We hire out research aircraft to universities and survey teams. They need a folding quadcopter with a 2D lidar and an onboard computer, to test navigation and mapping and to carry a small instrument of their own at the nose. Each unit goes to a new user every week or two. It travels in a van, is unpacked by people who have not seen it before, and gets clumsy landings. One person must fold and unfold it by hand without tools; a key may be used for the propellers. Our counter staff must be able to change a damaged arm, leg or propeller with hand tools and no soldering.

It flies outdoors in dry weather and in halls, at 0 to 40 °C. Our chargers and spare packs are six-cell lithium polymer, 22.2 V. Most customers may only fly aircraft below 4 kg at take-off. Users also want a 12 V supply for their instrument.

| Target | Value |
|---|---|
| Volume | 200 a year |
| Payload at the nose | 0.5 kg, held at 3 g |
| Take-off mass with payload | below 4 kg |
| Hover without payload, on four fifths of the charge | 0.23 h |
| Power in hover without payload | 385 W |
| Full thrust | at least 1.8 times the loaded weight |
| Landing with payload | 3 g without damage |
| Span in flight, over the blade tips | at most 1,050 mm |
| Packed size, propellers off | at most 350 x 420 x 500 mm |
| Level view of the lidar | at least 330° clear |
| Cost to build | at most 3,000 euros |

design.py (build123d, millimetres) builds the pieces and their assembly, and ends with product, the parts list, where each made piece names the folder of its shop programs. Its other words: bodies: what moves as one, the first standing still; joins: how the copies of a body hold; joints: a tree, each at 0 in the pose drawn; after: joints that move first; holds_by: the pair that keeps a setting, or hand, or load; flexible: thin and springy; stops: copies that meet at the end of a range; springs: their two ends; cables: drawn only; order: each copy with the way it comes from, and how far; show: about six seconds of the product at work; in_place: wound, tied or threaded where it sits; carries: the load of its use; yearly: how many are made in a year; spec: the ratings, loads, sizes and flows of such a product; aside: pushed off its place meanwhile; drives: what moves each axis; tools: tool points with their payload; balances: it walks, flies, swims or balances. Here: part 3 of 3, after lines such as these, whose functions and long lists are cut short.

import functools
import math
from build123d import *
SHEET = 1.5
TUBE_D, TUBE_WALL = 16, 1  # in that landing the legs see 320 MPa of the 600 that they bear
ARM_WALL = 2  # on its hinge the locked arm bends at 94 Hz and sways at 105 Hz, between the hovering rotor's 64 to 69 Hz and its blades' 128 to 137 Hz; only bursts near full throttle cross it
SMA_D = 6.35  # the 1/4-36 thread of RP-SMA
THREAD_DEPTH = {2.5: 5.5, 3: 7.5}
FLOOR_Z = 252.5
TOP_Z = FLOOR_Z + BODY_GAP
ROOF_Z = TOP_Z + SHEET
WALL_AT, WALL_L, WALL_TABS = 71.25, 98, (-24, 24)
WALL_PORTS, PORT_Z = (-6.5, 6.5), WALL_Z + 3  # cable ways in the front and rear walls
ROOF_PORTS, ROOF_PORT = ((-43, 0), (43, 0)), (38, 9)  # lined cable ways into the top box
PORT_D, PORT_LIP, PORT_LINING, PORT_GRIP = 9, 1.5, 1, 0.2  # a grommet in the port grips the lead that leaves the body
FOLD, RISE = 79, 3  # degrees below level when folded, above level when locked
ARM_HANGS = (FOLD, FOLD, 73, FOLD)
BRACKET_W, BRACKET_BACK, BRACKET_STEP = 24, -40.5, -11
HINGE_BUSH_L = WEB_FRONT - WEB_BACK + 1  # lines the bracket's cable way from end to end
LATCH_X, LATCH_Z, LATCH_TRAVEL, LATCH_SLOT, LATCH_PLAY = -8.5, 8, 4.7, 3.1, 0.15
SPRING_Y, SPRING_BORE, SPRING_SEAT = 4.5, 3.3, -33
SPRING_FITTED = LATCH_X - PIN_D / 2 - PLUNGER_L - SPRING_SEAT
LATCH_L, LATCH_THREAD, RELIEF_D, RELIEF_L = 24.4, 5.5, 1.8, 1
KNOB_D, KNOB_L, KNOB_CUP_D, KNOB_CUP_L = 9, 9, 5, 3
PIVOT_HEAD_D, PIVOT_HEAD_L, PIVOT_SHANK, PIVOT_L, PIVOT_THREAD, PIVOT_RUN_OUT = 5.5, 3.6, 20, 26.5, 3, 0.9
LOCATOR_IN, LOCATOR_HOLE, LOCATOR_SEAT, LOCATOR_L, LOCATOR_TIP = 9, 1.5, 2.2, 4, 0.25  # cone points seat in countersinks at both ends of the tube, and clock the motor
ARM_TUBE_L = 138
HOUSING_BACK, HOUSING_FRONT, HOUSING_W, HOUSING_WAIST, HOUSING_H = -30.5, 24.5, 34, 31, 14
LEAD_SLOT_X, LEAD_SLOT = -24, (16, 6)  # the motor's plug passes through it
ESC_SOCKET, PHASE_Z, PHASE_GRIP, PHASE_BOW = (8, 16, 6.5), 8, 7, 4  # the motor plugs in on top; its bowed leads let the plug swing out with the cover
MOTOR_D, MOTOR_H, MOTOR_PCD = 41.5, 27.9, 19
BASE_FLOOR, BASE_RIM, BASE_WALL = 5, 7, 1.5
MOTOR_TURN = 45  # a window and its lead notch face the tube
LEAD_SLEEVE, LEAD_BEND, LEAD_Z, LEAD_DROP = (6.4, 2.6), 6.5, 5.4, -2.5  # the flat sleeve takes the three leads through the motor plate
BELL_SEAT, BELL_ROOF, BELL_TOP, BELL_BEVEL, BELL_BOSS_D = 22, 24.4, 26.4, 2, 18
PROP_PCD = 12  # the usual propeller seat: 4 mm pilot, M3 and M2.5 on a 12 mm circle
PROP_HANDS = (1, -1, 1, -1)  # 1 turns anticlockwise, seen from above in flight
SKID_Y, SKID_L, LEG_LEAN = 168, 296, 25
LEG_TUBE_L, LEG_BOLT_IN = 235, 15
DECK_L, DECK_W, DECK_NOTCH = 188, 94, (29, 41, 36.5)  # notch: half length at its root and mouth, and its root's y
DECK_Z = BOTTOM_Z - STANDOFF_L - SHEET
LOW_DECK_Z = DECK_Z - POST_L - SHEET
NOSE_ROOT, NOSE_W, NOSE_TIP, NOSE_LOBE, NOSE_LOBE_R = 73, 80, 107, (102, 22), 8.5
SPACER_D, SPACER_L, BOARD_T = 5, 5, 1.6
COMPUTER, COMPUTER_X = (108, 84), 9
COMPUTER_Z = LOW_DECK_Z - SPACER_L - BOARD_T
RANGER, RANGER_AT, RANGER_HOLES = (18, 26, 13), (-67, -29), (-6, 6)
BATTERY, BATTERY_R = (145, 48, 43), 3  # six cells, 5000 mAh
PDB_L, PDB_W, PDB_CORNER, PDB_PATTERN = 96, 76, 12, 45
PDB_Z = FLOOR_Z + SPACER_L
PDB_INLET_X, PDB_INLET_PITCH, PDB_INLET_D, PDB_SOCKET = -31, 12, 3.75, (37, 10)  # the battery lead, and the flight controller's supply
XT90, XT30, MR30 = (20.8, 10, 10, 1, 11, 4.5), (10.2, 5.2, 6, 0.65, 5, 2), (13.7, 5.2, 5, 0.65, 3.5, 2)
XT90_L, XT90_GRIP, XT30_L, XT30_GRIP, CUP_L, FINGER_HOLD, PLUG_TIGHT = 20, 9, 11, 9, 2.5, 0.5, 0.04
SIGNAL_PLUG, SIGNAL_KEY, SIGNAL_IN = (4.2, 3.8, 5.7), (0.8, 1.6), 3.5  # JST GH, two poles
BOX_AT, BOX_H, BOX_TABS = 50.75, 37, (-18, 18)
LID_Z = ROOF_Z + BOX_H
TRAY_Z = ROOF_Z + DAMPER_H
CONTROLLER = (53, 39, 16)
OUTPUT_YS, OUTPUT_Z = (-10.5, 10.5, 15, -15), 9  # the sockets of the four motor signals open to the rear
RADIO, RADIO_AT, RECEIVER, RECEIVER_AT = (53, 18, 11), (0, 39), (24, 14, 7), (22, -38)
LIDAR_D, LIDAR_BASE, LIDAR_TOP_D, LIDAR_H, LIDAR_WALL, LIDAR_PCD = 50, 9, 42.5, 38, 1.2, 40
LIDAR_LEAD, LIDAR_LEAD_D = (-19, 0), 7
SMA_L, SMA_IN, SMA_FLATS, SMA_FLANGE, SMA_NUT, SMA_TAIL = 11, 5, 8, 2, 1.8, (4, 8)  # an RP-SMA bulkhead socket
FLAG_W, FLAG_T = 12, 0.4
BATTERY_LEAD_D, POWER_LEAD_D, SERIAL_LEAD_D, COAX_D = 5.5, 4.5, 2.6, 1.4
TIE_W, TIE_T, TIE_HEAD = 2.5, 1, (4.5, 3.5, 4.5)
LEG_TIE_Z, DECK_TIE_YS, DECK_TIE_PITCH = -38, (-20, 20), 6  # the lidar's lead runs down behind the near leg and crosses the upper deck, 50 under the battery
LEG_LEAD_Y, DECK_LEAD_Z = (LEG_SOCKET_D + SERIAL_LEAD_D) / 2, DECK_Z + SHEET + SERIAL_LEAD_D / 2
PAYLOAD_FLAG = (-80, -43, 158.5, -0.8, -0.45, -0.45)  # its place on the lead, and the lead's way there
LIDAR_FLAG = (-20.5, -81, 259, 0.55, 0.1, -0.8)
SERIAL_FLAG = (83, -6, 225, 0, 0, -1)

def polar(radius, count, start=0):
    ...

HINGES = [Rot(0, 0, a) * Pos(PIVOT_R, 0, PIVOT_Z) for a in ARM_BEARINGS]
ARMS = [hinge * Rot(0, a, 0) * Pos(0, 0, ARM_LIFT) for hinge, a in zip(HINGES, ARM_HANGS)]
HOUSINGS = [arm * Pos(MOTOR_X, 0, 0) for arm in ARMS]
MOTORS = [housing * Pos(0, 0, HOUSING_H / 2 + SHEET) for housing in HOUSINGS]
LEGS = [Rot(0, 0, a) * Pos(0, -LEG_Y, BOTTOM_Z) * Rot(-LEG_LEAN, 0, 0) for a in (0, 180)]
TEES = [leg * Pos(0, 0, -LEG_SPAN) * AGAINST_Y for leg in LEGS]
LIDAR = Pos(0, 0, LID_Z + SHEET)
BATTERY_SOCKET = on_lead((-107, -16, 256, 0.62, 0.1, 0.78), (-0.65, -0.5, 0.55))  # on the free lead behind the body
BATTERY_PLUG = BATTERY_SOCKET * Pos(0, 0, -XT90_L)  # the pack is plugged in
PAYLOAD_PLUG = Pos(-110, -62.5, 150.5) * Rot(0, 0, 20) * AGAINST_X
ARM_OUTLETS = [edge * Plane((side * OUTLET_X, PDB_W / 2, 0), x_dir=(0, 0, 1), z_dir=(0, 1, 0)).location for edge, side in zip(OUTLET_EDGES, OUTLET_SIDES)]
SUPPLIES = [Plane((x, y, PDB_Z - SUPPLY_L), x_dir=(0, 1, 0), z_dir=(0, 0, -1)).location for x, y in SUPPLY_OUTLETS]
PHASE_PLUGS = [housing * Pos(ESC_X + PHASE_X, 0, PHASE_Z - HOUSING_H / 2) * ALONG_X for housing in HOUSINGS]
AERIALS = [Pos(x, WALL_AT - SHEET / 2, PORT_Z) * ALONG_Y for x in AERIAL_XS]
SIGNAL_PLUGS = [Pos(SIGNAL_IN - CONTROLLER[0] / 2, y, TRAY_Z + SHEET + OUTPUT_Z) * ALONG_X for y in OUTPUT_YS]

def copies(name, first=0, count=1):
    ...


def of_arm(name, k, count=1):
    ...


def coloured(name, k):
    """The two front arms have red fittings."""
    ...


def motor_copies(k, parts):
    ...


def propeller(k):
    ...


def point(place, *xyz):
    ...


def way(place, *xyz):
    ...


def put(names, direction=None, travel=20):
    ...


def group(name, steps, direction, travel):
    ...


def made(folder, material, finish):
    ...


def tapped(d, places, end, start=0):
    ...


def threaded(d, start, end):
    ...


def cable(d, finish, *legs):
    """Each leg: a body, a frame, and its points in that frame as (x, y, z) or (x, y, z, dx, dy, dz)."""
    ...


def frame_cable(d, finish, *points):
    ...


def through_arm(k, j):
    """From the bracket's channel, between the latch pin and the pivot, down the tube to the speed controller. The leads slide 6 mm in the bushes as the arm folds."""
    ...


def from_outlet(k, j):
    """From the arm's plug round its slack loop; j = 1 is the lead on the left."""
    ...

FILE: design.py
def arm_cables(k):
    y, port, arm = OUTPUT_YS[k], ROOF_PORTS[0][0], f"arm {k + 1}"
    side, phase_z = math.copysign(1, y), PHASE_Z - HOUSING_H / 2
    down = [(port, y, TRAY_Z, 0, 0, -1), (port, y, TOP_Z, 0, 0, -1)]
    across = [(port + 7, y + side, 273.5, 1, side * 0.1, 0), (10, side * 18, 273.5)] if k < 2 else [(port + 2, y + side * 7, 273.5, 0.3, side, -0.1), (-39, side * 34, 271)]
    return [
        *[cable(2.4, finish, *from_outlet(k, j), *through_arm(k, j)) for j, finish in ((-1, RED_WIRE), (1, BLACK_WIRE))],
        cable(1.6, "white plastic", ("frame", SIGNAL_PLUGS[k], [(0, 0, -SIGNAL_PLUG[2], 0, 0, -1)]), ("frame", Pos(), down + across), ("frame", HINGES[k], [(BRACKET_BACK - 1, 0, 4, 1, 0, -0.4)]), *through_arm(k, 0)),
        *[cable(1.6, BLACK_WIRE, (arm, MOTORS[k], [(LEAD_SLOT_X, j * 1.8, LEAD_DROP, 0, 0, -1)]), (arm, HOUSINGS[k], [(LEAD_SLOT_X + 5, j * 1.8 + 1, phase_z, 1, 0.35, 0), (-8, j * 2.5 + PHASE_BOW, phase_z, 1, 0, 0)]),
                (arm, PHASE_PLUGS[k], [(0, j * MR30[4], -PHASE_GRIP, 0, 0, 1)])) for j in (-1, 0, 1)],
    ]


def battery_cables(j, port, finish):
    """One pole, from the pack to its plug, and from the socket through the rear wall to the board."""
    pole, bend = -j * XT90[4] / 2, 3 * BATTERY_LEAD_D
    x, y, z = point(BATTERY_PLUG, 0, pole, -XT90_GRIP)
    pad = (PDB_INLET_X, j * PDB_INLET_PITCH / 2, PDB_Z + BOARD_T)
    return [
        cable(BATTERY_LEAD_D, finish, ("frame", Pos(), [(-BATTERY[0] / 2, j * 3.5, 210, -1, 0, 0), (x + 0.8 * bend, y, z - 1.7 * bend, -1, -0.1, 0)]), ("frame", BATTERY_PLUG, [(0, pole, -XT90_GRIP, 0, 0, 1)])),
        cable(BATTERY_LEAD_D, finish, ("frame", BATTERY_SOCKET, [(0, pole, CUP_L, 0, 0, 1)]),
              ("frame", Pos(), [*((x - WALL_AT, port, PORT_Z, 1, 0, 0) for x in (-PORT_LIP, PORT_LIP)), (pad[0] - bend, pad[1], pad[2] + bend, 1, 0, 0), (*pad, 0, 0, -1)])),
    ]


def from_supply(k):
    return "frame", SUPPLIES[k], [(0, 0, XT30_L + CUP_L, 0, 0, 1)]


def through_flag(place):
    """Straight from one edge of a flag to the other."""
    along = Vector(place[3:]).normalized()
    return [(*(Vector(place[:3]) + along * j * FLAG_W / 2), *along) for j in (-1, 1)]


def to_computer(x):
    """Down through the upper deck's far notch and round the lower deck's edge into the computer's header."""
    z, y = COMPUTER_Z - 4, COMPUTER[1] / 2
    return [(x, y, DECK_Z, 0, 0, -1), (x, y + 15, z + 15, 0, 0, -1), (x, y, z, 0, -1, 0)]


def lidar_cable():
    """Out of the box and over the near edge, then tied behind the near leg and across the upper deck: it stays 30 clear of the battery and of its way in."""
    near, far = DECK_TIE_YS
    return cable(SERIAL_LEAD_D, BLACK_WIRE,
                 ("frame", Pos(), [(*LIDAR_LEAD, LID_Z + SHEET, 0, 0, -1), (-20, -10, 310.5, -0.2, -1, 0), (-33, -26, 304), (-39, -39, 289), (-39, -BOX_AT, 284.7, 0, -1, 0), (-38, -63, 284), (-34, -75, 284.3), (-29.5, -81.5, 275),
                                   *through_flag(LIDAR_FLAG), (-15, -74, 244)]),
                 ("frame", LEGS[0], [(-14.5, 1, -17), (-9.5, 10.5, -24), *((0, LEG_LEAD_Y, LEG_TIE_Z + j * TIE_W, 0, 0, -1) for j in (1, -1))]),
                 ("frame", Pos(), [(0, -62, 185), (0, -50, 162), *((0, y, DECK_LEAD_Z, 0, 1, 0) for y in (near - 8, near, far, DECK_NOTCH[2] + 2)), (0, 53, DECK_Z - 12), *to_computer(0)[1:]]))


def aerial_cable(k, side, radio_end, *under_roof):
    """From a radio's end down through the front cable way, and along under the top plate to its socket."""
    x, y = ROOF_PORTS[1][0], side * (ROOF_PORT[0] - ROOF_PORT[1]) / 2
    return cable(COAX_D, BLACK_WIRE, ("frame", Pos(), [(*radio_end, 1, 0, 0), (x - 2, y + side * 16, ROOF_Z + 7), (x, y + side * 6, ROOF_Z + 8, 0, -side, 0), *((x, y, z, 0, 0, -1) for z in (ROOF_Z + 2, TOP_Z - 1)), *under_roof]),
                 ("frame", AERIALS[k], [(0, 0, -SMA_TAIL[1], 0, 0, 1)]))


def hinge_steps(k):
    out, across, along = way(HINGES[k], 1, 0, 0), way(HINGES[k], 0, 1, 0), way(ARMS[k], 1, 0, 0)
    near, knobs = [-v for v in across], of_arm("Latch knob", k, 2)
    socket = [put(coloured("arm socket", k)), put(of_arm("Friction washer", k), near, 5), put(of_arm("Grommet", k, 2)[0], along, 25)]
    return [put(coloured("hinge bracket", k)), put(of_arm("Hinge bush", k), out, 45), put(of_arm("Latch spring", k, 2), out, 40), put(of_arm("Latch plunger", k, 2), out, 30), put(of_arm("Latch pin", k), across, 35),
            put(knobs[0], near, 10), put(knobs[1], across, 10), *group(f"socket {k + 1}", socket, out, 30), put(of_arm("Pivot pin", k), across, 32), put(of_arm("Disc spring", k), near, 10), put(of_arm("Pivot nut", k), near, 10)]


def arm_steps(k):
    """Each arm is built whole on the bench. The speed controller's leads are fed through tube and hinge as these go on, and then get their two plugs."""
    along, across, up = (way(ARMS[k], *v) for v in ((1, 0, 0), (0, 1, 0), (0, 0, 1)))
    back, near, down = ([-v for v in w] for w in (along, across, up))
    screws, locators = of_arm("Housing screw", k, 8), of_arm("Locating screw", k, 3)
    motor = [put(of_arm("Motor plate", k)), put(motor_copies(k, MOTOR_FIXED | MOTOR_TURNING), up, 8), put(of_arm("Motor screw", k, 4), down, 12)]
    cover = [put(of_arm("Housing cover", k)), put(of_arm("Speed controller", k), up, 5), put(of_arm("Phase plug", k), back, 8)]
    pod = [put(coloured("motor housing", k)), put(of_arm("Grommet", k, 2)[1], back, 22), *group(f"motor {k + 1}", motor, up, 12), put(screws[:4], up, 35), *group(f"cover {k + 1}", cover, down, 15), put(screws[4:], down, 10),
           put(of_arm("Arm tube", k), back, 22), put(locators[2], down, 8), put(of_arm("Collar screw", k, 2), down, 15)]
    return group(f"folding arm {k + 1}", [*hinge_steps(k), *group(f"outer arm {k + 1}", pod, along, 24), put(locators[0], near, 8), put(locators[1], across, 8), put(of_arm("Socket screw", k), near, 15)],
                 way(HINGES[k], 1, 0, 0), 50)


def propeller_steps(k):
    up = way(ARMS[k], 0, 0, 1)
    return [put(propeller(k), up, 10), put(of_arm("Hub plate", k), up, 10), put(of_arm("Propeller screw", k, 2), up, 15)]


def leg_steps(k):
    along, up, out = (way(TEES[k], *v) for v in ((1, 0, 0), (0, 1, 0), (0, 0, 1)))
    back, inward = [-v for v in along], [-v for v in out]
    bolts, nuts, sleeves, caps = (of_arm(name, k, 2) for name in ("Leg bolt", "Leg nut", "Foam sleeve", "Skid cap"))
    return group(f"leg {k + 1}", [
        put(of_arm("Skid tube", k)), put(of_arm("Tee", k), along, 170), put(of_arm("Leg tube", k), up, 30),
        put(of_arm("Tee screw", k, 2) + bolts[1:], out, 30), put(of_arm("Tee nut", k, 2) + nuts[1:], inward, 15),
        put(of_arm("Leg bracket", k), up, 35), put(bolts[0], back, 30), put(nuts[0], along, 10),
        put(sleeves[0], back, 115), put(sleeves[1], along, 115), put(caps[0], back, 12), put(caps[1], along, 12),
    ], BELOW, 20)


ABOVE, BELOW, BEHIND = (0, 0, 1), (0, 0, -1), (-1, 0, 0)
LAMINATE, ALLOY, PLATE_ALLOY, PIN_STEEL = "phenolic laminate", "aluminium 6061-T6", "aluminium 7075-T6", "alloy steel 42CrMo4"
CARBON, CARBON_GREY, RED, BLACK = "#26272b plastic", "#26272b anodised aluminium", "#b8282c anodised aluminium", "#1b1b1d anodised aluminium"
BLACK_PLASTIC, BLACK_STEEL, YELLOW, RED_WIRE, BLACK_WIRE = "black plastic", "blackened steel", "#e8b62c plastic", "#a82a24 plastic", "black rubber"
BRAIDED = "black fabric"  # the sleeve of the battery's black lead
MOTOR_UNIT = "brushless outrunner motor 3509, 380 rpm/V, 22.2 V 19 A, balanced, 109 g"
MOTOR_FIXED = {  # material, finish and grams of its parts
    "Motor base": (ALLOY, BLACK, 13), "Stator core": ("electrical steel M270-35A", "grey steel", 28), "Stator winding": ("copper", "copper", 22),
    "Motor sleeve": ("silicone", "#33353d rubber", 0.5), "Bearing outer ring": ("steel", "steel", 0.8)}

MOTOR_TURNING = {
    "Motor bell": (PLATE_ALLOY, BLACK, 11.5), "Magnet ring": ("steel", "black paint", 28), "Motor shaft": ("steel", "stainless steel", 3.4), "Bearing inner ring": ("steel", "steel", 0.3),
    "Shaft spacer": ("brass", "brass", 0.1), "Shaft shim": ("brass", "brass", 0.03), "Shaft clip": ("steel", BLACK_STEEL, 0.1)}
MOTOR_THREADS = {
    "Motor base": tapped(3, polar(MOTOR_PCD / 2, 4, MOTOR_TURN), BASE_FLOOR),
    "Motor bell": tapped(3, polar(PROP_PCD / 2, 4), BELL_SEAT, MOTOR_H) + tapped(2.5, polar(PROP_PCD / 2, 4, 45), BELL_SEAT, MOTOR_H)}
LIDAR_UNIT = "2D time-of-flight lidar 5 V 1.8 W with brushless spindle motor and encoder"
COMPUTER_UNIT = "onboard computer 12 V 15 W with heat sink and fan"
USB_UNIT, LABEL = "flat USB lead, C to A", "#e6dc1e plastic"
ARM_NUMBERS = range(4)
FOLDED, LOCKED = [a - FOLD for a in ARM_HANGS], [a + RISE for a in ARM_HANGS]
HEADER_Z = TRAY_Z + SHEET + 11

product = {
    "name": "Folding carbon research quadcopter with lidar",
    "yearly": 200,
    "pieces": {
        **{name: made(name.lower().replace(" ", "_"), LAMINATE, CARBON) for name in (
            "Side wall", "Aerial wall", "End wall", "Box side wall", "Box end wall", "Box lid", "Damper tray", "Antenna plate", "Housing cover", "Mast")},
        **{name: made(name.lower().replace(" ", "_"), PLATE_ALLOY, CARBON_GREY) for name in ("Bottom plate", "Top plate", "Deck", "Payload plate", "Motor plate", "Hub plate")},
        **{f"{colour} {name}": made(name.replace(" ", "_"), ALLOY, finish) for name in ("hinge bracket", "arm socket", "motor housing") for colour, finish in (("Red", RED), ("Black", BLACK))},
        **{name: made(name.lower().replace(" ", "_"), ALLOY, BLACK) for name in ("Leg bracket", "Deck post", "Box post", "Mast foot", "Mast head")},
        "Standoff": made("standoff", ALLOY, RED),
        "Latch knob": made("latch_knob", ALLOY, RED) | {"threads": tapped(2.5, [(0, 0)], KNOB_L - KNOB_CUP_L)},
        "Latch pin": made("latch_pin", PIN_STEEL, "brass") | {"threads": [threaded(2.5, j * (LATCH_L / 2 + RELIEF_L), j * (LATCH_L / 2 + LATCH_THREAD)) for j in (-1, 1)]},
        "Pivot pin": made("pivot_pin", PIN_STEEL, "brass") | {"threads": [threaded(PIVOT_THREAD, -PIVOT_SHANK - PIVOT_RUN_OUT, -PIVOT_L)]},  # both pins are brass plated
        "Latch plunger": made("latch_plunger", "brass C360", "brass"),
        "Latch spring": made("latch_spring", "stainless steel 304", "stainless steel"),
        "Tee": made("tee", "PA12", BLACK_PLASTIC),
        "Foam sleeve": made("foam_sleeve", "foam", "black foam"),
        "Battery pad": made("battery_pad", "foam", "black foam"),
        "Distribution board": made("distribution_board", "FR4", "green"),
        # Stock tube with lengthwise plies under a twill skin, 100 GPa and 600 MPa along it; its seller cuts it to length and drills the cross holes
        **{name: {"bought": f"roll-wrapped carbon fibre tube {TUBE_D} x {TUBE_D - 2 * wall}, {length} long", "material": "carbon fibre", "finish": CARBON, "grams": grams}
           for name, wall, length, grams in (("Arm tube", ARM_WALL, ARM_TUBE_L, 19), ("Leg tube", TUBE_WALL, LEG_TUBE_L, 17), ("Skid tube", TUBE_WALL, SKID_L, 22))},
        **{name: {"bought": "ISO7380 M2.5x6", "finish": BLACK_STEEL} for name in ("Bracket screw", "Box screw", "Sensor screw")},
        **{name: {"bought": "ISO7380 M3x8", "finish": BLACK_STEEL} for name in ("Leg screw", "Standoff screw", "Post screw", "Payload screw", "Antenna screw")},
        **{name: {"bought": "ISO4762 M2.5x8", "finish": BLACK_STEEL} for name in ("Socket screw", "Collar screw", "Mast screw")},
        **{name: {"bought": "ISO10511 M2.5"} for name in ("Board nut", "Leg nut", "Tee nut", "Foot nut")},
        "Floor screw": {"bought": "ISO7380 M2.5x8", "finish": BLACK_STEEL},
        "Motor screw": {"bought": "ISO7380 M3x6", "finish": BLACK_STEEL},
        "Tee screw": {"bought": "ISO4762 M2.5x12", "finish": BLACK_STEEL},
        "Housing screw": {"bought": "ISO4762 M2.5x6", "finish": BLACK_STEEL},
        "Board screw": {"bought": "ISO7380 M2.5x14", "finish": BLACK_STEEL},
        "Foot screw": {"bought": "ISO7380 M2.5x8", "finish": "stainless steel"},
        "Propeller screw": {"bought": "ISO7380 M3x12", "finish": BLACK_STEEL},
        "Leg bolt": {"bought": "ISO4762 M2.5x25", "finish": BLACK_STEEL},
        "Locating screw": {"bought": "ISO4027 M2.5x4 cone point set screw", "material": "steel", "finish": "stainless steel", "grams": 0.1, "threads": [threaded(2.5, 0, 1.25 - LOCATOR_TIP / 2 - LOCATOR_L)]},
        **{name: {"bought": "ISO10511 M3"} for name in ("Pivot nut", "Payload nut")},
        **{name: {"bought": MOTOR_UNIT, "material": material, "finish": finish, "grams": grams, "threads": MOTOR_THREADS.get(name, [])} for name, (material, finish, grams) in (MOTOR_FIXED | MOTOR_TURNING).items()},
        **{f"Propeller {hand}": {"bought": f"carbon fibre propeller 15 x 5.5 {hand}, balanced, for a 4 mm pilot and 12 mm holes", "material": "carbon fibre", "finish": CARBON, "grams": 26} for hand in ("CCW", "CW")},
        "Friction washer": {"bought": "vulcanised fibre washer 4.3 x 9 x 1", "material": "vulcanised fibre", "finish": BLACK_PLASTIC, "grams": 0.06},
        "Disc spring": {"bought": "disc spring DIN 2093 8 x 3.2 x 0.5, 0.7 high, 360 N at 0.55", "material": "spring steel", "finish": "steel", "grams": 0.17, "flexible": True},
        "Board spacer": {"bought": "nylon spacer 5 x 2.7 x 5", "material": "PA6", "finish": BLACK_PLASTIC, "grams": 0.1},
        "Speed controller": {"bought": "brushless speed controller 30 A 26 V with current limit, set to 19 A, sleeved, with supply and signal leads and an MR30 socket", "finish": BLACK_PLASTIC, "grams": 18},
        "Grommet": {"bought": "rubber cable bush for an 8.5 hole", "material": "rubber", "finish": "black rubber", "grams": 0.15},
        "Hinge bush": {"bought": f"rubber cable sleeve with a flange for an 8.5 hole, {HINGE_BUSH_L} long", "material": "rubber", "finish": "black rubber", "grams": 0.5},
        **{f"{name} grommet": {"bought": f"rubber grommet for a 9 hole in 1.5 sheet, gripping a {d} lead", "material": "rubber", "finish": "black rubber", "grams": 0.4}
           for name, d in (("Power", BATTERY_LEAD_D), ("Serial", SERIAL_LEAD_D))},
        "Roof grommet": {"bought": "oval rubber grommet for a 38 x 9 slot in 1.5 sheet", "material": "rubber", "finish": "black rubber", "grams": 0.7},
        "Skid cap": {"bought": "rubber end plug for 16 x 1 tube", "material": "rubber", "finish": "black rubber", "grams": 2},
        "Damper": {"bought": "silicone damping ball 10 x 8", "material": "silicone", "finish": "#2f62b8 rubber", "grams": 0.6},
        "Battery": {"bought": "lithium polymer pack 22.2 V 5000 mAh 25C with balance lead and thermistor", "finish": BLACK_PLASTIC, "grams": 750},
        "Battery strap": {"bought": "hook-and-loop battery strap 20 x 250", "material": "fabric", "finish": "black fabric", "grams": 5},
        **{name: {"bought": kind, "material": "PA6", "finish": YELLOW, "grams": grams} for name, kind, grams in (
            ("Battery socket", "XT90-M plug 90 A", 7), ("Battery plug", "XT90-S anti-spark plug 90 A", 8), ("Payload plug", "XT30-F plug 15 A", 1), ("Phase plug", "MR30 plug 15 A, 30 A peak", 1.3),
            ("Arm outlet", "XT30PW-F board connector 15 A, 30 A peak", 1.4), ("Supply outlet", "XT30UPB-F board connector 15 A", 1),
            ("Arm plug", "XT30U-M plug 15 A, 30 A peak", 0.8), ("Supply plug", "XT30U-M plug 15 A, 30 A peak", 0.8))},
        "Signal plug": {"bought": "JST GH plug, 2 poles", "material": "PA6", "finish": "white plastic", "grams": 0.1},
        "Computer": {"bought": COMPUTER_UNIT, "finish": "#1c1f1d plastic", "grams": 210},
        "Computer ports": {"bought": COMPUTER_UNIT, "finish": "stainless steel", "grams": 30},
        "Range finder": {"bought": "infrared height sensor 5 V 0.4 W", "finish": BLACK_PLASTIC, "grams": 6, "threads": tapped(2.5, [(x, 0) for x in RANGER_HOLES], -THREAD_DEPTH[2.5])},
        "Flight controller": {"bought": "flight controller 5 V 2.5 W with gyroscopes, accelerometers, barometer and compass", "finish": "dark grey plastic", "grams": 42},
        "Telemetry radio": {"bought": "telemetry radio 915 MHz 5 V 0.5 W with a U.FL aerial socket", "finish": BLACK_PLASTIC, "grams": 24},
        "Receiver": {"bought": "radio control receiver 2.4 GHz 5 V 0.3 W with a U.FL aerial socket", "finish": BLACK_PLASTIC, "grams": 6},
        "Aerial socket": {"bought": "RP-SMA bulkhead socket on a U.FL pigtail", "material": "brass", "finish": "brass", "grams": 3.5, "threads": [threaded(SMA_D, 0, SMA_L)]},
        "Aerial nut": {"bought": "thin nut 1/4-36 for an SMA bulkhead", "material": "brass", "finish": "brass", "grams": 0.4, "threads": tapped(SMA_D, [(0, 0)], SMA_NUT)},
        **{f"{name} aerial": {"bought": f"dipole whip aerial {band}, RP-SMA, with knuckle", "material": "TPE", "finish": BLACK_PLASTIC, "grams": grams, "threads": tapped(SMA_D, [(0, 0)], SMA_IN)}
           for name, band, grams in (("Control", "2.4 GHz", 8), ("Telemetry", "915 MHz", 11))},
        **{name: {"bought": "cable tie 2.5 x 100", "material": "PA6", "finish": BLACK_PLASTIC, "grams": 0.2} for name in ("Leg tie", "Deck tie")},
        "USB lead": {"bought": USB_UNIT, "material": "TPE", "finish": "#2c2f36 rubber", "grams": 12},
        "USB shell": {"bought": USB_UNIT, "material": "steel", "finish": "stainless steel", "grams": 1.2},
        **{f"{name} flag": {"bought": f"self-adhesive cable flag 12 mm, {colour}", "material": "PVC", "finish": finish, "grams": 0.2}
           for name, colour, finish in (("USB", "yellow", LABEL), ("Payload", "yellow", LABEL), ("Serial", "yellow", LABEL), ("Lidar", "white", "white plastic"))},
        "Antenna": {"bought": "satellite receiver 5 V 0.8 W with compass, safety switch and buzzer", "finish": BLACK_PLASTIC, "grams": 33},
        "Lidar base": {"bought": LIDAR_UNIT, "finish": BLACK_PLASTIC, "grams": 45, "threads": tapped(2.5, polar(LIDAR_PCD / 2, 4, 45), THREAD_DEPTH[2.5])},
        "Lidar cap": {"bought": LIDAR_UNIT, "finish": BLACK_PLASTIC, "grams": 9},
        "Lidar head": {"bought": LIDAR_UNIT, "finish": "dark grey plastic", "grams": 26},
    },
    "bodies": {
        "frame": ["Bottom plate-1"],
        **{f"latch {k + 1}": of_arm("Latch pin", k) + of_arm("Latch knob", k, 2) + of_arm("Latch plunger", k, 2) for k in ARM_NUMBERS},
        **{f"arm {k + 1}": [coloured("arm socket", k), coloured("motor housing", k), *of_arm("Grommet", k, 2), *motor_copies(k, MOTOR_FIXED), *(copy for name, count in (
            ("Friction washer", 1), ("Socket screw", 1), ("Locating screw", 3), ("Arm tube", 1), ("Collar screw", 2), ("Motor plate", 1), ("Housing cover", 1), ("Housing screw", 8), ("Speed controller", 1),
            ("Phase plug", 1), ("Motor screw", 4)) for copy in of_arm(name, k, count))] for k in ARM_NUMBERS},
        **{f"rotor {k + 1}": [propeller(k), *motor_copies(k, MOTOR_TURNING), *of_arm("Hub plate", k), *of_arm("Propeller screw", k, 2)] for k in ARM_NUMBERS},
        "scanner": ["Lidar head-1"],
    },
    # Every screw without a lock nut, and each latch knob, is set with medium threadlocker: M2.5 at 0.3 N m, M3 at 0.6 N m, the cone points at 0.15 N m before their clamps are drawn. The compound is not listed
    "joins": [
        *[join for k in ARM_NUMBERS for join in (
            [f"Arm tube-{k + 1}", coloured("arm socket", k), "clamp"], [f"Arm tube-{k + 1}", coloured("motor housing", k), "clamp"],
            [f"Speed controller-{k + 1}", f"Housing cover-{k + 1}", "glue"], [f"Phase plug-{k + 1}", f"Speed controller-{k + 1}", "press"], [f"Signal plug-{k + 1}", "Flight controller-1", "press"],
            *([copy, coloured(name, k), "press"] for copy, name in zip(of_arm("Hinge bush", k) + of_arm("Grommet", k, 2), ("hinge bracket", "arm socket", "motor housing"))))],
        *[join for name, count in (("Arm", 4), ("Supply", 2)) for outlet, plug in zip(copies(f"{name} outlet", 0, count), copies(f"{name} plug", 0, count))
          for join in ([outlet, "Distribution board-1", "solder"], [plug, outlet, "press"])],
        *[[f"Skid tube-{k + 1}", f"Tee-{k + 1}", "clamp"] for k in range(2)],
        *[[copy, f"Skid tube-{k + 1}", "press"] for k in range(2) for name in ("Foam sleeve", "Skid cap") for copy in of_arm(name, k, 2)],
        *[[copy, plate, "snap"] for copy in copies("Damper", 0, 4) for plate in ("Top plate-1", "Damper tray-1")],
        *[[copy, sheet, "snap"] for copy, sheet in zip(copies("Roof grommet", 0, 2) + copies("Power grommet", 0, 2) + ["Serial grommet-1"], ["Top plate-1"] * 2 + ["End wall-2"] * 2 + ["End wall-1"])],
        *[[copy, "Battery-1", "tie"] for copy in copies("Battery strap", 0, 2)],
        ["Leg tie-1", "Leg bracket-1", "tie"], *[[copy, "Deck-1", "tie"] for copy in copies("Deck tie", 0, 2)],
        ["Battery pad-1", "Bottom plate-1", "glue"], ["Battery plug-1", "Battery socket-1", "press"],
        ["Flight controller-1", "Damper tray-1", "glue"], ["Telemetry radio-1", "Top plate-1", "glue"], ["Receiver-1", "Top plate-1", "glue"], ["USB lead-1", "Flight controller-1", "press"], ["USB flag-1", "USB lead-1", "glue"],
        ["Mast-1", "Mast foot-1", "glue"], ["Mast-1", "Mast head-1", "clamp"], ["Antenna-1", "Antenna plate-1", "glue"],
    ],
    "joints": [
        *[joint for k in ARM_NUMBERS for joint in (
            {"name": f"latch {k + 1}", "type": "slide", "on": "frame", "moves": f"latch {k + 1}", "at": point(HINGES[k], LATCH_X, 0, LATCH_Z), "axis": way(HINGES[k], -1, 0, 0), "range": [0, LATCH_TRAVEL]},
            {"name": f"fold {k + 1}", "type": "hinge", "on": "frame", "moves": f"arm {k + 1}", "at": point(HINGES[k], 0, 0, 0), "axis": way(HINGES[k], 0, -1, 0), "range": [FOLDED[k], LOCKED[k]],
             "after": {f"latch {k + 1}": LATCH_TRAVEL},
             "holds_by": [f"Friction washer-{k + 1}", coloured("hinge bracket", k)] if FOLDED[k] else [f"Latch pin-{k + 1}", coloured("arm socket", k)]},
            {"name": f"rotor {k + 1}", "type": "hinge", "on": f"arm {k + 1}", "moves": f"rotor {k + 1}", "at": point(MOTORS[k], 0, 0, 0), "axis": way(MOTORS[k], 0, 0, PROP_HANDS[k]),
             "after": {f"fold {k + 1}": LOCKED[k]}})],
        {"name": "scan", "type": "hinge", "on": "frame", "moves": "scanner", "at": point(LIDAR, 0, 0, LIDAR_BASE), "axis": [0, 0, 1]},
    ],
    "stops": [stop for k in ARM_NUMBERS for stop in (
        *({"joint": f"fold {k + 1}", "at": at, "between": [coloured("arm socket", k), coloured("hinge bracket", k)]} for at in (FOLDED[k], LOCKED[k])),
        *({"joint": f"latch {k + 1}", "at": at, "between": [f"Latch pin-{k + 1}", coloured("hinge bracket", k)]} for at in (0, LATCH_TRAVEL)))],
    "springs": [{"copy": copy, "from": ["frame", point(HINGES[k], SPRING_SEAT, j * SPRING_Y, LATCH_Z)], "to": [f"latch {k + 1}", point(HINGES[k], SPRING_SEAT + SPRING_FITTED, j * SPRING_Y, LATCH_Z)]}
                for k in ARM_NUMBERS for j, copy in zip((-1, 1), of_arm("Latch spring", k, 2))],
    "drives": [
        # 380 rpm/V gives 0.025 N m an ampere in the winding. Hover: 3830 rpm, 8.1 A, 8 N a rotor. Lasting: 11.3 A. Full throttle: 6070 rpm, 18.4 A, 20 N a rotor;
        # on a charged pack the controllers' limit of 19 A holds it there.
        *[{"joint": f"rotor {k + 1}", "by": [f"Stator core-{k + 1}", f"Magnet ring-{k + 1}"], "rated": 0.25, "peak": 0.43, "speed": 6070 * 6, "brake": False} for k in ARM_NUMBERS],
        {"joint": "scan", "by": ["Lidar base-1", "Lidar head-1"], "rated": 0.002, "peak": 0.005, "speed": 3600, "brake": False},
    ],
    "tools": [{"on": "Payload plate-1", "at": [NOSE_LOBE[0], 0, LOW_DECK_Z - SHEET], "payload_kg": 0.5}],
    "carries": [{"on": ["Payload plate-1"], "newtons": 5}],
    "balances": True,  # it flies; on the ground it stands on its skids
    # Rails
    #   22.2 V, 25.2 V charged, 17 A in hover, 66 A peak: battery, XT90 pair on the free 10 AWG lead behind the body (the master disconnect and the only inlet), shunts, the board's planes.
    #     From there a 30 A fuse and an XT30 for each arm, and a 3 A fuse for each regulator. Each speed controller limits its motor to 19 A and then draws 16 A, 53% of its fuse.
    #     Without that limit it would draw 18.2 A from a charged pack, 61% of the fuse, and all together 75 A; the board bears that too.
    #     The flight controller reads volts and amperes (to 90 A), scales the throttle to the pack's voltage, and lands before the cells are flat.
    #   12 V, 3 A: first regulator of the board, to two XT30 under the body; computer with its fan, and the payload's lead.
    #   5 V, 3 A: second regulator; flight controller, which feeds receiver, telemetry radio and antenna. The computer's own 5 V feeds lidar and range finder.
    # Drives and inputs
    #   Motors 1 to 4: a 30 A speed controller in each housing. Its own two 16 AWG leads and its signal pair run through tube and hinge, to the XT30 on the board and a GH socket of the flight controller.
    #     The three phase leads come through the motor plate and end in an MR30 on it. The controller senses the rotor by back EMF and brakes it; there is no encoder.
    #   Lidar with its motor and encoder: own driver, serial lead to the computer. Range finder: serial lead to the computer. Computer: serial lead to the flight controller.
    #   Receiver and telemetry radio: a lead each to the flight controller, and a coaxial pigtail to its aerial's socket in the far wall.
    #   Stop: the radio's kill switch through the receiver, and the safety switch in the antenna; both cut the signal to all four speed controllers.
    # The 12 V, 5 V, signal and serial leads have two to ten cores, plus and minus among them; each is drawn as one, and the small plugs of sensors, radios and computer are left off
    "cables": [
        *[wire for k in ARM_NUMBERS for wire in arm_cables(k)],
        *[wire for pole in zip((-1, 1), WALL_PORTS, (RED_WIRE, BRAIDED)) for wire in battery_cables(*pole)],
        cable(POWER_LEAD_D, BLACK_WIRE, from_supply(0), ("frame", Pos(), [(-6.5, -32.5, 221), (-22, -31.5, 207), (-44, -31.5, 190), (-63, -33.5, 171), *through_flag(PAYLOAD_FLAG), (-95, -53.5, 153.6)]),
              ("frame", PAYLOAD_PLUG, [(0, 0, -XT30_GRIP, 0, 0, 1)])),
        cable(POWER_LEAD_D, BLACK_WIRE, from_supply(1), ("frame", Pos(), [(13, 38, 200), *to_computer(20)])),
        frame_cable(3, RED_WIRE, (*PDB_SOCKET, PDB_Z + BOARD_T, 0, 0, 1), (ROOF_PORTS[1][0], PDB_SOCKET[1], TOP_Z, 0, 0, 1), (ROOF_PORTS[1][0], PDB_SOCKET[1], HEADER_Z - 12, 0, 0, 1), (CONTROLLER[0] / 2, PDB_SOCKET[1], HEADER_Z, -1, 0, 0)),
        frame_cable(SERIAL_LEAD_D, BLACK_WIRE, (CONTROLLER[0] / 2, -6, HEADER_Z, 1, 0, 0), (ROOF_PORTS[1][0], -6, 286, 0, 0, -1), (ROOF_PORTS[1][0], -6, 279, 0, 0, -1), (56, WALL_PORTS[0], PORT_Z, 1, 0, 0),
                    (WALL_AT + 2, WALL_PORTS[0], PORT_Z, 1, 0, 0), (83, -6, 256, 0, 0, -1), *through_flag(SERIAL_FLAG), (76, 1, 195), (52, 20, 180), (32, 38, 166), *to_computer(28)),
        lidar_cable(),
        frame_cable(2, BLACK_WIRE, (RANGER_AT[0], RANGER_AT[1] + RANGER[1] / 2, 90, 0, 1, 0), (-65, 15, 89), (-48, 38, COMPUTER_Z - 4, 1, 0, 0), (-27, 38, COMPUTER_Z - 4, 1, 0, 0)),
        frame_cable(1.8, "white plastic", (*RECEIVER_AT, ROOF_Z + RECEIVER[2], 0, 0, 1), (RECEIVER_AT[0], -CONTROLLER[1] / 2, HEADER_Z, 0, 1, 0)),
        frame_cable(2, BLACK_WIRE, (15, RADIO_AT[1], ROOF_Z + RADIO[2], 0, 0, 1), (15, CONTROLLER[1] / 2, HEADER_Z, 0, -1, 0)),
        aerial_cable(0, -1, (RECEIVER_AT[0] + RECEIVER[0] / 2, RECEIVER_AT[1], ROOF_Z + RECEIVER[2] / 2), (35, -11, 276), (0, 10, 277), (-28, 40, 276)),
        aerial_cable(1, 1, (RADIO_AT[0] + RADIO[0] / 2, RADIO_AT[1], ROOF_Z + RADIO[2] / 2), (39, 22, 275), (33, 40, 275)),
        frame_cable(3.8, BLACK_WIRE, (8.7, -42.5, 440, -0.95, -0.3, -0.2), (-6, -46, 429), (-15, -47, 414), (-18, -48, 398), (-17.5, -50, 379), (-10, -52, 360), (4, -54, 341), (16, -59, 329), (27, -63, 321.5),
                    (35.5, -58, 316.5), (39.5, -46, 314, 0, 1, -0.1), (40, -26, 306, 0, 1, -0.35), (CONTROLLER[0] / 2, -12, HEADER_Z, -1, 0, 0)),
    ],
    "order": [
        put("Bottom plate-1"),
        *leg_steps(0), *leg_steps(1), put(copies("Leg screw", 0, 8), ABOVE),
        put(copies("Standoff", 0, 8), BELOW), put(copies("Standoff screw", 0, 8), ABOVE),
        *[step for k in ARM_NUMBERS for step in arm_steps(k)], put(copies("Floor screw", 0, 16), BELOW),
        put(copies("Board spacer", 0, 4), ABOVE),
        # The battery lead is soldered to the board on the bench, passed through the rear wall and given its plug; the three go in, and come out, together
        *group("board", [put("Distribution board-1"), put(copies("Arm outlet", 0, 4), ABOVE, 6), put(copies("Supply outlet", 0, 2), BELOW, 6)], ABOVE, 45),
        *group("rear wall", [put("End wall-2"), put(copies("Power grommet", 0, 2), BEHIND, 8)], ABOVE, 35), put("Battery socket-1", BEHIND, 30),
        put(copies("Board screw", 0, 4), BELOW), put(copies("Board nut", 0, 4), ABOVE),
        *[put(of_arm("Arm plug", k), way(ARM_OUTLETS[k], 0, 0, 1), 8) for k in ARM_NUMBERS], put(copies("Supply plug", 0, 2), BELOW, 15),
        put("Battery pad-1", BELOW), {"put": copies("Battery strap", 0, 2), "in_place": "threaded"},
        *group("upper deck", [put("Deck-1"), put(copies("Deck post", 0, 4), BELOW), put(copies("Post screw", 0, 4), ABOVE)], BELOW, 20),
        put(copies("Standoff screw", 8, 8), BELOW),
        *group("lower deck", [put("Deck-2"), put("Payload plate-1", BELOW), put(copies("Payload screw", 0, 4), ABOVE), put(copies("Payload nut", 0, 4), BELOW),
                              put("Range finder-1", BELOW), put(copies("Sensor screw", 0, 2), ABOVE), put(copies("Board screw", 4, 4), ABOVE)], BELOW, 20),
        put(copies("Post screw", 4, 4), BELOW), put(copies("Board spacer", 4, 4), BELOW), put(["Computer-1", "Computer ports-1"], BELOW), put(copies("Board nut", 4, 4), BELOW, 25),
        put(["Side wall-1", "End wall-1"], ABOVE, 35), put("Serial grommet-1", (1, 0, 0), 8),
        *group("far wall", [put("Aerial wall-1"), put(copies("Aerial socket", 0, 2), (0, -1, 0), 15), put(copies("Aerial nut", 0, 2), (0, 1, 0), 12)], ABOVE, 35),
        *group("roof", [put("Top plate-1"), put(copies("Roof grommet", 0, 2), ABOVE, 6), put(copies("Box post", 0, 4), ABOVE), put(copies("Box screw", 0, 4), BELOW), put(copies("Damper", 0, 4), ABOVE), put("Damper tray-1", ABOVE),
                        put(["Flight controller-1", "Telemetry radio-1", "Receiver-1"], ABOVE)], ABOVE, 20),
        put(copies("Bracket screw", 0, 16), ABOVE), put(copies("Signal plug", 0, 4), BEHIND, 6), put(["USB lead-1", "USB shell-1"], (0, -1, 0), 70),
        put(copies("Box side wall", 0, 2), ABOVE, 45), put(copies("Box end wall", 0, 2), ABOVE, 45),
        *group("lid", [put("Box lid-1"), put(["Lidar base-1", "Lidar cap-1", "Lidar head-1"], ABOVE), put(copies("Sensor screw", 2, 4), BELOW),
                       put("Mast foot-1", ABOVE, 45), put(copies("Foot screw", 0, 3), ABOVE, 45), put(copies("Foot nut", 0, 3), BELOW)], ABOVE, 20),
        put(copies("Box screw", 4, 3) + ["Foot screw-4"], ABOVE, 25),
        put("Mast-1", ABOVE, 25), put("Mast head-1", ABOVE, 25), put("Mast screw-1", (0, -1, 0)), put("Antenna plate-1", ABOVE), put("Antenna screw-1", ABOVE), put("Antenna-1", ABOVE),
        put("Payload plug-1", BEHIND, 30), {"put": [f"{name} flag-1" for name in ("USB", "Payload", "Lidar", "Serial")], "in_place": "wound"},
        {"put": ["Leg tie-1", *copies("Deck tie", 0, 2)], "in_place": "tied"}, put(["Control aerial-1", "Telemetry aerial-1"], (0, 1, 0), 8),
        put("Battery-1", BEHIND, 175) | {"aside": {"Battery socket-1": [0, 0, 20]}}, put("Battery plug-1", way(BATTERY_PLUG, 0, 0, -1), 12),
        *[step for k in ARM_NUMBERS for step in propeller_steps(k)],
    ],
    "show": [
        {"move": {f"latch {k + 1}": LATCH_TRAVEL for k in ARM_NUMBERS}, "seconds": 0.4},
        {"move": {f"fold {k + 1}": LOCKED[k] for k in ARM_NUMBERS}, "seconds": 2},
        {"move": {f"latch {k + 1}": 0 for k in ARM_NUMBERS}, "seconds": 0.3},
        {"move": {"scan": 1080, **{f"rotor {k + 1}": 2160 for k in ARM_NUMBERS}}, "seconds": 3.5, "steady": True},
    ],
    "spec": {
        "grams": 2900,
        "volts": 22.2,
        "watts": 385,  # in hover
        "run_hours": 0.23,  # on four fifths of the charge
        "loads": [  # the payload at 3 g, a rotor's full thrust on its hinge, and a landing at 3 g with the payload
            {"on": "Payload plate-1", "newtons": 15, "way": [0, 0, -1], "at": [NOSE_LOBE[0], 0, LOW_DECK_Z - SHEET]}, {"joint": "fold 1", "newton_metres": 3.6},
            {"on": "Bottom plate-1", "newtons": 110, "way": [0, 0, -1], "at": [0, 0, FLOOR_Z]}],
        "mates": [["Motor base-1", f"PCD {MOTOR_PCD}"], ["Motor bell-1", f"PCD {PROP_PCD}"], ["Distribution board-1", f"holes {PDB_PATTERN}"]],
    },
}
